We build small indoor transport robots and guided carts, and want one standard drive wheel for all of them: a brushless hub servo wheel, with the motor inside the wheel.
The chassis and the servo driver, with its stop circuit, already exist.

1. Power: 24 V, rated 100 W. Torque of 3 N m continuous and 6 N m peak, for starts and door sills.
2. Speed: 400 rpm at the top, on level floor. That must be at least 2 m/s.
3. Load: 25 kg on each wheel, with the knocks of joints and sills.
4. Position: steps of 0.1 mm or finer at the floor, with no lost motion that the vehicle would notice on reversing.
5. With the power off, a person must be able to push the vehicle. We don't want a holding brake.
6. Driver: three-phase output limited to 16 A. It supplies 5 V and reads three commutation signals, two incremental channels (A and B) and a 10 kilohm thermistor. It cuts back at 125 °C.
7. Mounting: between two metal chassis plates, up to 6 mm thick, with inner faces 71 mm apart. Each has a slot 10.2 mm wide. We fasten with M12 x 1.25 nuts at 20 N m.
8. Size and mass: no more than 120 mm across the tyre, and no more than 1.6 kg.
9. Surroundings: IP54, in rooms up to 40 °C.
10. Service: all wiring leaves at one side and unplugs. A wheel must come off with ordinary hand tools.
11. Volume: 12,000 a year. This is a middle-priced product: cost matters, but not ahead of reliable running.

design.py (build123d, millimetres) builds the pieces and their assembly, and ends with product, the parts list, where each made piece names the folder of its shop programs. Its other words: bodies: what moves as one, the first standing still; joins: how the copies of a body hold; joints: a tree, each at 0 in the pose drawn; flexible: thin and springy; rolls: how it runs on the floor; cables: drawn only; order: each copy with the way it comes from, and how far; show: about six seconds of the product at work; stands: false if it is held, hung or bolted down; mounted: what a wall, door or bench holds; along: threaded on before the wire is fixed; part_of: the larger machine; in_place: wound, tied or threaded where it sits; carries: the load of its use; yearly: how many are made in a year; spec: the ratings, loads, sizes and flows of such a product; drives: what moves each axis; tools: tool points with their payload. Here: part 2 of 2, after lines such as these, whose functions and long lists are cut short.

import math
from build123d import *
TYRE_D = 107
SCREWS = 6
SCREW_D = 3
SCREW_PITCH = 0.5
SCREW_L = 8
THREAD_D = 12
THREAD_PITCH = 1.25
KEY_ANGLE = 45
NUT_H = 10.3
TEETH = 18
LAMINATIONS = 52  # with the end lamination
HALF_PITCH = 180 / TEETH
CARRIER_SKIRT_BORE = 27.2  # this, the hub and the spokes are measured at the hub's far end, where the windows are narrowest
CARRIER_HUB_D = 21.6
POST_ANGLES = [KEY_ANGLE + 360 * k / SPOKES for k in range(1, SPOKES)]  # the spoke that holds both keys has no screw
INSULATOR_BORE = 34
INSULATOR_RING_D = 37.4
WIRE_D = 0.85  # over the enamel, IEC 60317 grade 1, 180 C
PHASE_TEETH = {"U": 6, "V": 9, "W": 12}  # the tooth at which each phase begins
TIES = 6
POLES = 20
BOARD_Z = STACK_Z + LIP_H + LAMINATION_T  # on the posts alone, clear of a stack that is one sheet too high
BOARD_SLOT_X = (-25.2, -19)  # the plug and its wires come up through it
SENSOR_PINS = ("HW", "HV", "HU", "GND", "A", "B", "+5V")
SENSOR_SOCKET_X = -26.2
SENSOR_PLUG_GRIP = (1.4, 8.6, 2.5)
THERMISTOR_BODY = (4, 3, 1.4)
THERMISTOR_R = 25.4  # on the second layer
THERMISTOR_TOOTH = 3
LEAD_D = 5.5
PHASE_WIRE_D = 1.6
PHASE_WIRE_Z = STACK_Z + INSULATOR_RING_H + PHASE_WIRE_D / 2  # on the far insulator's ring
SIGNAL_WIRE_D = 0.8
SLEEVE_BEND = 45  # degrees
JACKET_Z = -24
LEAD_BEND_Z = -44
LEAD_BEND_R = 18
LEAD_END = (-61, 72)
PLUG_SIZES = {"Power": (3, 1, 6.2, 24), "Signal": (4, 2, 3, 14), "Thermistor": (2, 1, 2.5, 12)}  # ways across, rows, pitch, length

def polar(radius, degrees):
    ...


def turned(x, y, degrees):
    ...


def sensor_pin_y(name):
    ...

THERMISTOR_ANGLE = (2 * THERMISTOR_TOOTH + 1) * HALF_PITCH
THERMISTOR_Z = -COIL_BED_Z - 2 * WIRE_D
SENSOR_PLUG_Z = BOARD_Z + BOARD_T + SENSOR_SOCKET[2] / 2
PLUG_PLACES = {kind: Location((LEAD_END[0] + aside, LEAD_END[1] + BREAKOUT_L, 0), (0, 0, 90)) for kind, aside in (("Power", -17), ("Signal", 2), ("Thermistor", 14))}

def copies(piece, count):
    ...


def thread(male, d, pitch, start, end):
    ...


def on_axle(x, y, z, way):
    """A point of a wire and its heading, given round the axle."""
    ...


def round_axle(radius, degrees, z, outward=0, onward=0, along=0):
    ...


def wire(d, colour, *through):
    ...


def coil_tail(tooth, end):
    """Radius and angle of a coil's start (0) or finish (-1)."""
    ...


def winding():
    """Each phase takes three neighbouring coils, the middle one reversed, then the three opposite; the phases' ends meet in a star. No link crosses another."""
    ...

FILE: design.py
def phase_wire(phase, side):
    """From the lead's jacket through the axle's slot to the start of a phase; the two longer ones run along the insulator's ring, under a tie."""
    x, y, level, ring_r = -1.1, side * PHASE_WIRE_D, -PHASE_WIRE_Z, (INSULATOR_BORE + INSULATOR_RING_D) / 4
    radius, angle = coil_tail(PHASE_TEETH[phase], 0)
    way = [on_axle(x, y, JACKET_Z, (0, 0, 1)), on_axle(x, y, -19.8, (0, 0, 1)), on_axle(x - 5, y, -14.8, (-1, 0, 0))]
    if side:
        way += [on_axle(-11, 1.4 * y, -15.5, (-1, 0.35 * side, -0.2)), round_axle(ring_r + 0.2, 180 - side * 3 * HALF_PITCH, level, 0.35, -side),
                round_axle(radius - WIRE_D, angle, level, 0.15, -side)]
    else:
        way += [round_axle(INSULATOR_BORE / 2 - 0.4, angle, level, 1), round_axle(radius - WIRE_D / 2, angle, level, 1)]
    return wire(PHASE_WIRE_D, COLOURS[phase], *way)


def signal_wire(name):
    """From the lead's jacket through the axle's slot and a window of the carrier, under the board and up through its slot to the sensor plug."""
    y = sensor_pin_y(name)
    x, close = 0.2 + SIGNAL_WIRE_D * (SENSOR_PINS.index(name) % 2), y * SIGNAL_WIRE_D / 1.4
    window = -math.sqrt(((CARRIER_HUB_D + CARRIER_SKIRT_BORE) / 4) ** 2 - y**2)
    under = BOARD_Z - 0.7
    return wire(SIGNAL_WIRE_D, COLOURS[name], on_axle(x, close, JACKET_Z, (0, 0, 1)), on_axle(x, close, -14, (0, 0, 1)), on_axle(-6.5, 0.8 * y, -9.2, (-1, 0, 0.15)),
                on_axle(window, y, -3, (0, 0, 1)), on_axle(window, y, under - 3.4, (0, 0, 1)), on_axle(window - 3.4, y, under, (-1, 0, 0)),
                on_axle(BOARD_SLOT_X[1] + 0.4, y, under, (-1, 0, 0)), on_axle(SENSOR_SOCKET_X + SENSOR_PLUG_GRIP[0], y, SENSOR_PLUG_Z, (-1, 0, 0.1)))


def thermistor_wire(name, y):
    level = THERMISTOR_Z - THERMISTOR_BODY[2] / 2
    return wire(SIGNAL_WIRE_D, COLOURS[name], on_axle(1.9, y, JACKET_Z, (0, 0, 1)), on_axle(1.9, y, -19.4, (0, 0, 1)), on_axle(5.5, y, -15.8, (1, 0, 0)),
                on_axle(9, y, -15.8, (1, 0, 0)), round_axle(14.6 - 2 * y, 34, -16, onward=1),
                *[on_axle(*turned(r, y, THERMISTOR_ANGLE), level, (*polar(1, THERMISTOR_ANGLE), 0)) for r in (INSULATOR_RING_D / 2 + 1, THERMISTOR_R - THERMISTOR_BODY[0] / 2)])


def lead():
    """The jacket with its twelve conductors."""
    x, y = LEAD_END
    c, s = polar(1, SLEEVE_BEND)
    bend = [on_axle(0, LEAD_BEND_R * (1 - c), LEAD_BEND_Z - LEAD_BEND_R * s, (0, s, -c)), round_axle(LEAD_BEND_R, 88, LEAD_BEND_Z - LEAD_BEND_R, 1, -0.13)]
    return {"d": LEAD_D, "finish": "black rubber", "through": [
        on_axle(0, 0, JACKET_Z, (0, 0, -1)), on_axle(0, 0, LEAD_BEND_Z, (0, 0, -1)), *bend,
        ["axle", [x, (y + LEAD_BEND_R) / 2 + 1, 28], [0, 0.15, -1]], ["axle", [x, y, LEAD_D / 2], [0, 1, 0]]]}


def breakout():
    """Each conductor from the jacket's end to its contact in a plug."""
    wires = []
    for kind, names in PINS.items():
        ways, rows, pitch, _ = PLUG_SIZES[kind]
        for name, cavity in zip(names, GridLocations(pitch, pitch, ways, rows).locations):
            if name:
                contact = (PLUG_PLACES[kind] * Pos(0, cavity.position.X, (rows * pitch + 1.2) / 2 + cavity.position.Y)).position
                start = [LEAD_END[0] + (contact.X - LEAD_END[0]) / 10, LEAD_END[1], LEAD_D / 2 + cavity.position.Y / 2]
                wires.append(wire(PHASE_WIRE_D if kind == "Power" else SIGNAL_WIRE_D, COLOURS[name], ["axle", start, [0, 1, 0]], ["axle", list(contact), [0, 1, 0]]))
    return wires


def step(names, way, travel):
    return {"put": names if isinstance(names, list) else [names], "from": way, "travel": travel}


def first(name):
    return {"put": [name]}


COLOURS = {"U": "yellow", "V": "green", "W": "blue", "HU": "yellow", "HV": "green", "HW": "blue", "+5V": "red", "GND": "black", "A": "purple", "B": "white", "T+": "brown", "T-": "grey"}
PINS = {"Power": ["W", "U", "V"], "Signal": ["GND", "+5V", "HW", "HU", "HV", None, "B", "A"], "Thermistor": ["T+", "T-"]}
NEAR, FAR = [1, 0, 0], [-1, 0, 0]
LAMINATION_NAMES = [*copies("Lamination", LAMINATIONS - 1), "End lamination-1"]
LINER_NAMES, COIL_NAMES, TIE_NAMES = copies("Slot liner", TEETH), copies("Coil", TEETH), copies("Lacing tie", TIES)
MAGNET_NAMES, COMB_NAMES, SCREW_NAMES = copies("Magnet", POLES), copies("Magnet comb", 2), copies("Cover screw", 2 * SCREWS)
BEARING = {"bought": "sealed ball bearing 6902-2RS C3, 15 x 28 x 7, contact seals on both sides", "material": "bearing steel 100Cr6", "finish": "bright steel"}

product = {
    "name": "4-inch hub servo wheel, double shaft",
    "yearly": 12000,
    "pieces": {
        "Axle": {"folder": "axle", "material": "steel C45", "finish": "blackened steel"},
        "Key": {"bought": "parallel key DIN6885 A 4 x 4 x 14, steel C45", "material": "steel C45", "finish": "steel", "grams": 1.6},
        "Stator carrier": {"folder": "stator_carrier", "material": "aluminium A380", "finish": "aluminium"},
        "Lamination": {"folder": "lamination", "material": "electrical steel M400-50A", "finish": "steel"},
        "End lamination": {"folder": "end_lamination", "material": "electrical steel M400-50A", "finish": "steel"},
        "Slot liner": {"folder": "slot_liner", "material": "PET", "finish": "white plastic", "flexible": True},
        "End insulator": {"folder": "end_insulator", "material": "PA6-GF30", "finish": "white plastic"},
        "Coil": {"folder": "coil", "material": "copper", "finish": "copper", "flexible": True},  # enamelled wire; a phase is wound from one length
        "Lacing tie": {"bought": "braided polyester lacing tape 1.25 x 0.3, 155 C, 60 long", "material": "polyester cord", "finish": "white plastic", "grams": 0.03},
        "Board shim": {"bought": "shim washer for M2, 2.2 x 4 x 0.1, steel", "material": "steel strip, cold rolled", "finish": "steel", "grams": 0.007},
        "Hall board": {"folder": "hall_board", "material": "FR4", "finish": "green plastic"},
        "Hall sensor": {"bought": "Hall latch SS41F, flat TO-92, 5 V 5 mA, 150 C, leads formed", "material": "epoxy", "finish": "black plastic", "grams": 0.12},
        "Encoder head": {"bought": "reflective optical encoder head AEDR-9820A, 225 lines an inch, A and B, 5 V 30 mA, -40 to 125 C", "material": "epoxy", "finish": "black plastic", "grams": 0.04},
        "Sensor socket": {"bought": "keyed board socket, side entry, 7 ways, 1 mm pitch, 1 A, 125 C", "material": "LCP", "finish": "white plastic", "grams": 0.15},
        "Sensor plug": {"bought": "keyed crimp plug, 7 ways, 1 mm pitch, 1 A, 125 C, friction lock", "material": "PBT-GF30", "finish": "black plastic", "grams": 0.1},
        "Board screw": {"bought": "ISO7045 M2x6"},  # set with threadlocker
        "Thermistor": {"bought": "NTC thermistor 10 kilohm B3950, epoxy bead, 150 C", "material": "epoxy", "finish": "black plastic", "grams": 0.05},
        "Lead sleeve": {"bought": "chloroprene sleeving, bore 5.5, wall 0.4, 30 long", "material": "rubber CR", "finish": "black rubber", "grams": 0.3},
        "Lead potting": {"bought": "epoxy potting compound, 155 C, 0.8 ml", "material": "epoxy", "finish": "black plastic", "grams": 1.1},
        "Wave washer": {"bought": "wave spring washer 17 x 24 x 0.25, for 17 mm shaft, 1.3 high, 23 N at 0.9", "material": "spring steel", "finish": "bright steel", "grams": 0.43, "flexible": True},
        "Shim": {"bought": "shim ring 15 x 21 x 0.5, steel, DIN 988", "material": "steel strip, cold rolled", "finish": "steel", "grams": 0.67},
        "Bearing inner ring": {**BEARING, "grams": 5},
        "Bearing outer ring": {**BEARING, "grams": 11},
        "Tab washer": {"folder": "tab_washer", "material": "steel DC01", "finish": "zinc steel"},
        "Flange nut": {"bought": "serrated flange nut M12 x 1.25, 17 across flats, class 8, zinc plated", "material": "steel, class 8", "finish": "zinc steel", "grams": 14.5,
                       "threads": [thread(False, THREAD_D, THREAD_PITCH, [0, 0, 0], [0, 0, NUT_H])]},
        "Power plug": {"bought": "keyed crimp plug, 3 ways, 6.2 mm pitch, 20 A a contact", "material": "nylon", "finish": "white plastic", "grams": 4},
        "Signal plug": {"bought": "keyed crimp plug, 2 x 4 ways, 3 mm pitch, 5 A", "material": "nylon", "finish": "black plastic", "grams": 1.6},
        "Thermistor plug": {"bought": "keyed crimp plug, 2 ways, 2.5 mm pitch, 3 A", "material": "nylon", "finish": "white plastic", "grams": 0.4},
        "Rim": {"folder": "rim", "material": "mild steel S235", "finish": "zinc steel"},
        "Tyre": {"folder": "tyre", "material": "rubber NR", "finish": "black rubber"},
        "Magnet comb": {"folder": "magnet_comb", "material": "PA6", "finish": "white plastic"},
        "Magnet": {"bought": "neodymium arc magnet N45SH, R36 x R34 x 26, nickel plated", "material": "neodymium", "finish": "nickel", "grams": 3.8},
        "Cover": {"folder": "cover", "material": "aluminium A380", "finish": "#1b1b1d paint"},
        "Encoder hub": {"folder": "encoder_hub", "material": "aluminium 6061-T6", "finish": "aluminium"},
        "Encoder disc": {"bought": "reflective code wheel, 1024 lines, etched stainless, 42 x 34 x 0.2", "material": "stainless steel", "finish": "chrome", "grams": 0.75},
        "Label": {"folder": "label", "material": "PET", "finish": "#1a2fc0 plastic"},
        "Cover screw": {"bought": "countersunk hexalobular screw ISO14581 M3x8, T10, stainless A2, with locking patch", "material": "stainless steel", "finish": "stainless steel", "grams": 0.5,
                        "threads": [thread(True, SCREW_D, SCREW_PITCH, [0, 0, -2], [0, 0, -SCREW_L])]},
    },
    "bodies": {
        "axle": ["Axle-1"],
        "wheel": ["Rim-1", "Tyre-1", *COMB_NAMES, *MAGNET_NAMES, *copies("Cover", 2), *copies("Bearing outer ring", 2),
                  "Encoder hub-1", "Encoder disc-1", "Label-1", *SCREW_NAMES],
    },
    "joints": [{"name": "wheel", "type": "hinge", "on": "axle", "moves": "wheel", "at": [0, 0, TYRE_D / 2], "axis": NEAR}],
    "joins": [
        ["Stator carrier-1", "Axle-1", "press"],
        *[[name, under, "crimp"] for under, name in zip(LAMINATION_NAMES, LAMINATION_NAMES[1:])],  # clinched in the die, by the interlocks
        *[[name, "Stator carrier-1", "glue"] for name in LAMINATION_NAMES],
        *[[name, "End insulator-1", "glue"] for name in COIL_NAMES],  # by the impregnating varnish
        *[[name, "End insulator-2", "tie"] for name in TIE_NAMES],
        *[[name, "Hall board-1", "solder"] for name in [*copies("Hall sensor", 3), "Encoder head-1", "Sensor socket-1"]],
        ["Sensor plug-1", "Sensor socket-1", "press"],
        ["Thermistor-1", COIL_NAMES[THERMISTOR_TOOTH], "glue"],
        ["Lead potting-1", "Axle-1", "glue"],
        ["Lead sleeve-1", "Lead potting-1", "glue"],
        ["Tyre-1", "Rim-1", "overmould"],
        *[[name, "Rim-1", "glue"] for name in [*COMB_NAMES, *MAGNET_NAMES]],
        *[[f"Bearing outer ring-{k}", f"Cover-{k}", "press"] for k in (1, 2)],
        *[[name, "Rim-1", "glue"] for name in copies("Cover", 2)],  # a flange sealant that parts again; the screws carry the load
        ["Encoder hub-1", "Cover-1", "glue"],
        ["Encoder disc-1", "Encoder hub-1", "glue"],
        ["Label-1", "Cover-1", "glue"],
    ],
    "drives": [{"joint": "wheel", "by": ["Coil-1", "Magnet-1"], "rated": 3, "peak": 6, "speed": 400 * 6, "brake": False}],
    "tools": [{"on": "Axle-1", "at": [0, 0, TYRE_D / 2], "payload_kg": 25}],
    "carries": [{"on": ["Tyre-1"], "newtons": 245, "way": [0, 0, 1]}],  # the floor's push under 25 kg
    "rolls": {"along": [0, 1, 0], "wheels": [["wheel", "Tyre-1"]], "driven_by": "wheel"},
    "stands": False,
    "mounted": ["Axle-1"],  # by both ends, in the chassis' slots
    "part_of": "mobile robot",
    # Electrics. The servo driver, with its fuse and 16 A limit, and the stop circuit are the vehicle's: it brakes through the phases, then cuts them.
    #   24 V, 7 A rated, 14 A at 6 N m, 16 A at most, from the driver: power plug (20 A), U, V and W (0.82 mm2), six coils each, star point.
    #   The three phase joints and the star point are soldered, sleeved and varnished in with the links. All conductors are insulated for 150 C.
    #   5 V, 60 mA, from the driver: signal plug, red and black, sensor plug, Hall board.
    #   Hall sensors: Hall board, sensor plug, yellow, green and blue, signal plug, the driver's Hall inputs.
    #   Encoder head: Hall board, sensor plug, purple (A) and white (B), signal plug, the driver's encoder inputs.
    #   Thermistor: brown and grey, thermistor plug, the driver's temperature input. There is no brake.
    #   At 3 N m the winding settles near 100 C in a 25 C room and 120 C at 40 C; the driver cuts back at 125 C, which the cooler board and head bear.
    "cables": [
        lead(),
        *breakout(),
        *[phase_wire(phase, side) for phase, side in zip(PHASE_TEETH, (1, 0, -1))],
        *winding(),
        *[signal_wire(name) for name in SENSOR_PINS],
        thermistor_wire("T+", 0.45),
        thermistor_wire("T-", -0.45),
    ],
    "order": [
        {"group": "stack", "steps": [first(LAMINATION_NAMES[0]), *[step(name, NEAR, 5) for name in LAMINATION_NAMES[1:]]]},  # it leaves the die as one block
        {"group": "stator", "steps": [
            first("Stator carrier-1"),
            step("@stack", NEAR, 35),
            step(LINER_NAMES, NEAR, 35),
            step("End insulator-1", NEAR, 10),
            step("End insulator-2", FAR, 10),
            *[{"put": [name], "in_place": "wound"} for name in COIL_NAMES],
            step("Thermistor-1", FAR, 10)]},
        {"group": "hall board", "steps": [first("Hall board-1"), step(["Encoder head-1", "Sensor socket-1"], NEAR, 10), step(copies("Hall sensor", 3), FAR, 10)]},
        {"group": "rotor", "steps": [
            first("Rim-1"),
            {"put": ["Tyre-1"], "in_place": "poured"},  # pressed and cured round the rim
            step("Magnet comb-1", NEAR, 40),
            step(MAGNET_NAMES, NEAR, 40),  # poles alternate
            step("Magnet comb-2", NEAR, 25)]},
        {"group": "near cover", "steps": [
            first("Cover-1"),
            step(["Bearing outer ring-1", "Bearing inner ring-1"], FAR, 20),
            step("Encoder hub-1", FAR, 15),
            step("Encoder disc-1", FAR, 15),
            step("Label-1", NEAR, 10)]},
        {"group": "far cover", "steps": [first("Cover-2"), step(["Bearing outer ring-2", "Bearing inner ring-2"], NEAR, 20)]},
        first("Axle-1"),
        {"put": ["Lead sleeve-1"], "in_place": "threaded"},  # drawn in with the lead, while the axle's slot lies open
        {"put": ["Lead potting-1"], "in_place": "poured"},
        step("Key-1", round_axle(0, KEY_ANGLE, 0, 1)[2], 10),
        step("@stator", NEAR, 75),  # the seven sensor wires, with their contacts crimped on, pass through one window
        *[{"put": [name], "in_place": "tied"} for name in TIE_NAMES],  # once the phases are joined
        step(copies("Board shim", len(POST_ANGLES)), NEAR, 50),
        step("@hall board", NEAR, 50),
        step(copies("Board screw", len(POST_ANGLES)), NEAR, 15),
        {"put": ["Sensor plug-1"], "path": [[4 * v for v in on_axle(0, 0, 0, (1, 0, 0))[2]], [10 * v for v in NEAR]]},
        step("Wave washer-1", FAR, 40),
        step("Shim-1", FAR, 40),
        step("@far cover", FAR, 45),
        step("@rotor", NEAR, 80),
        step(SCREW_NAMES[SCREWS:], FAR, 15),
        step("@near cover", NEAR, 45),
        step(SCREW_NAMES[:SCREWS], NEAR, 15),
        step("Tab washer-1", NEAR, 25),
        step("Flange nut-1", NEAR, 25),
        step("Tab washer-2", FAR, 25),
        step("Flange nut-2", FAR, 25),
        step([f"{kind} plug-1" for kind in PINS], [0, 1, 0], 30),  # last, since the far cover, washer and nut pass over the lead
    ],
    "show": [{"move": {"wheel": -360}, "seconds": 2}, {"move": {"wheel": 360}, "seconds": 2.5}, {"move": {"wheel": 0}, "seconds": 1.5}],
    "spec": {"grams": 1450, "volts": 24, "watts": 100, "ip": 54, "mates": [["Axle-1", "M12x1.25"]], "loads": [{"joint": "wheel", "newton_metres": 6}]},
}
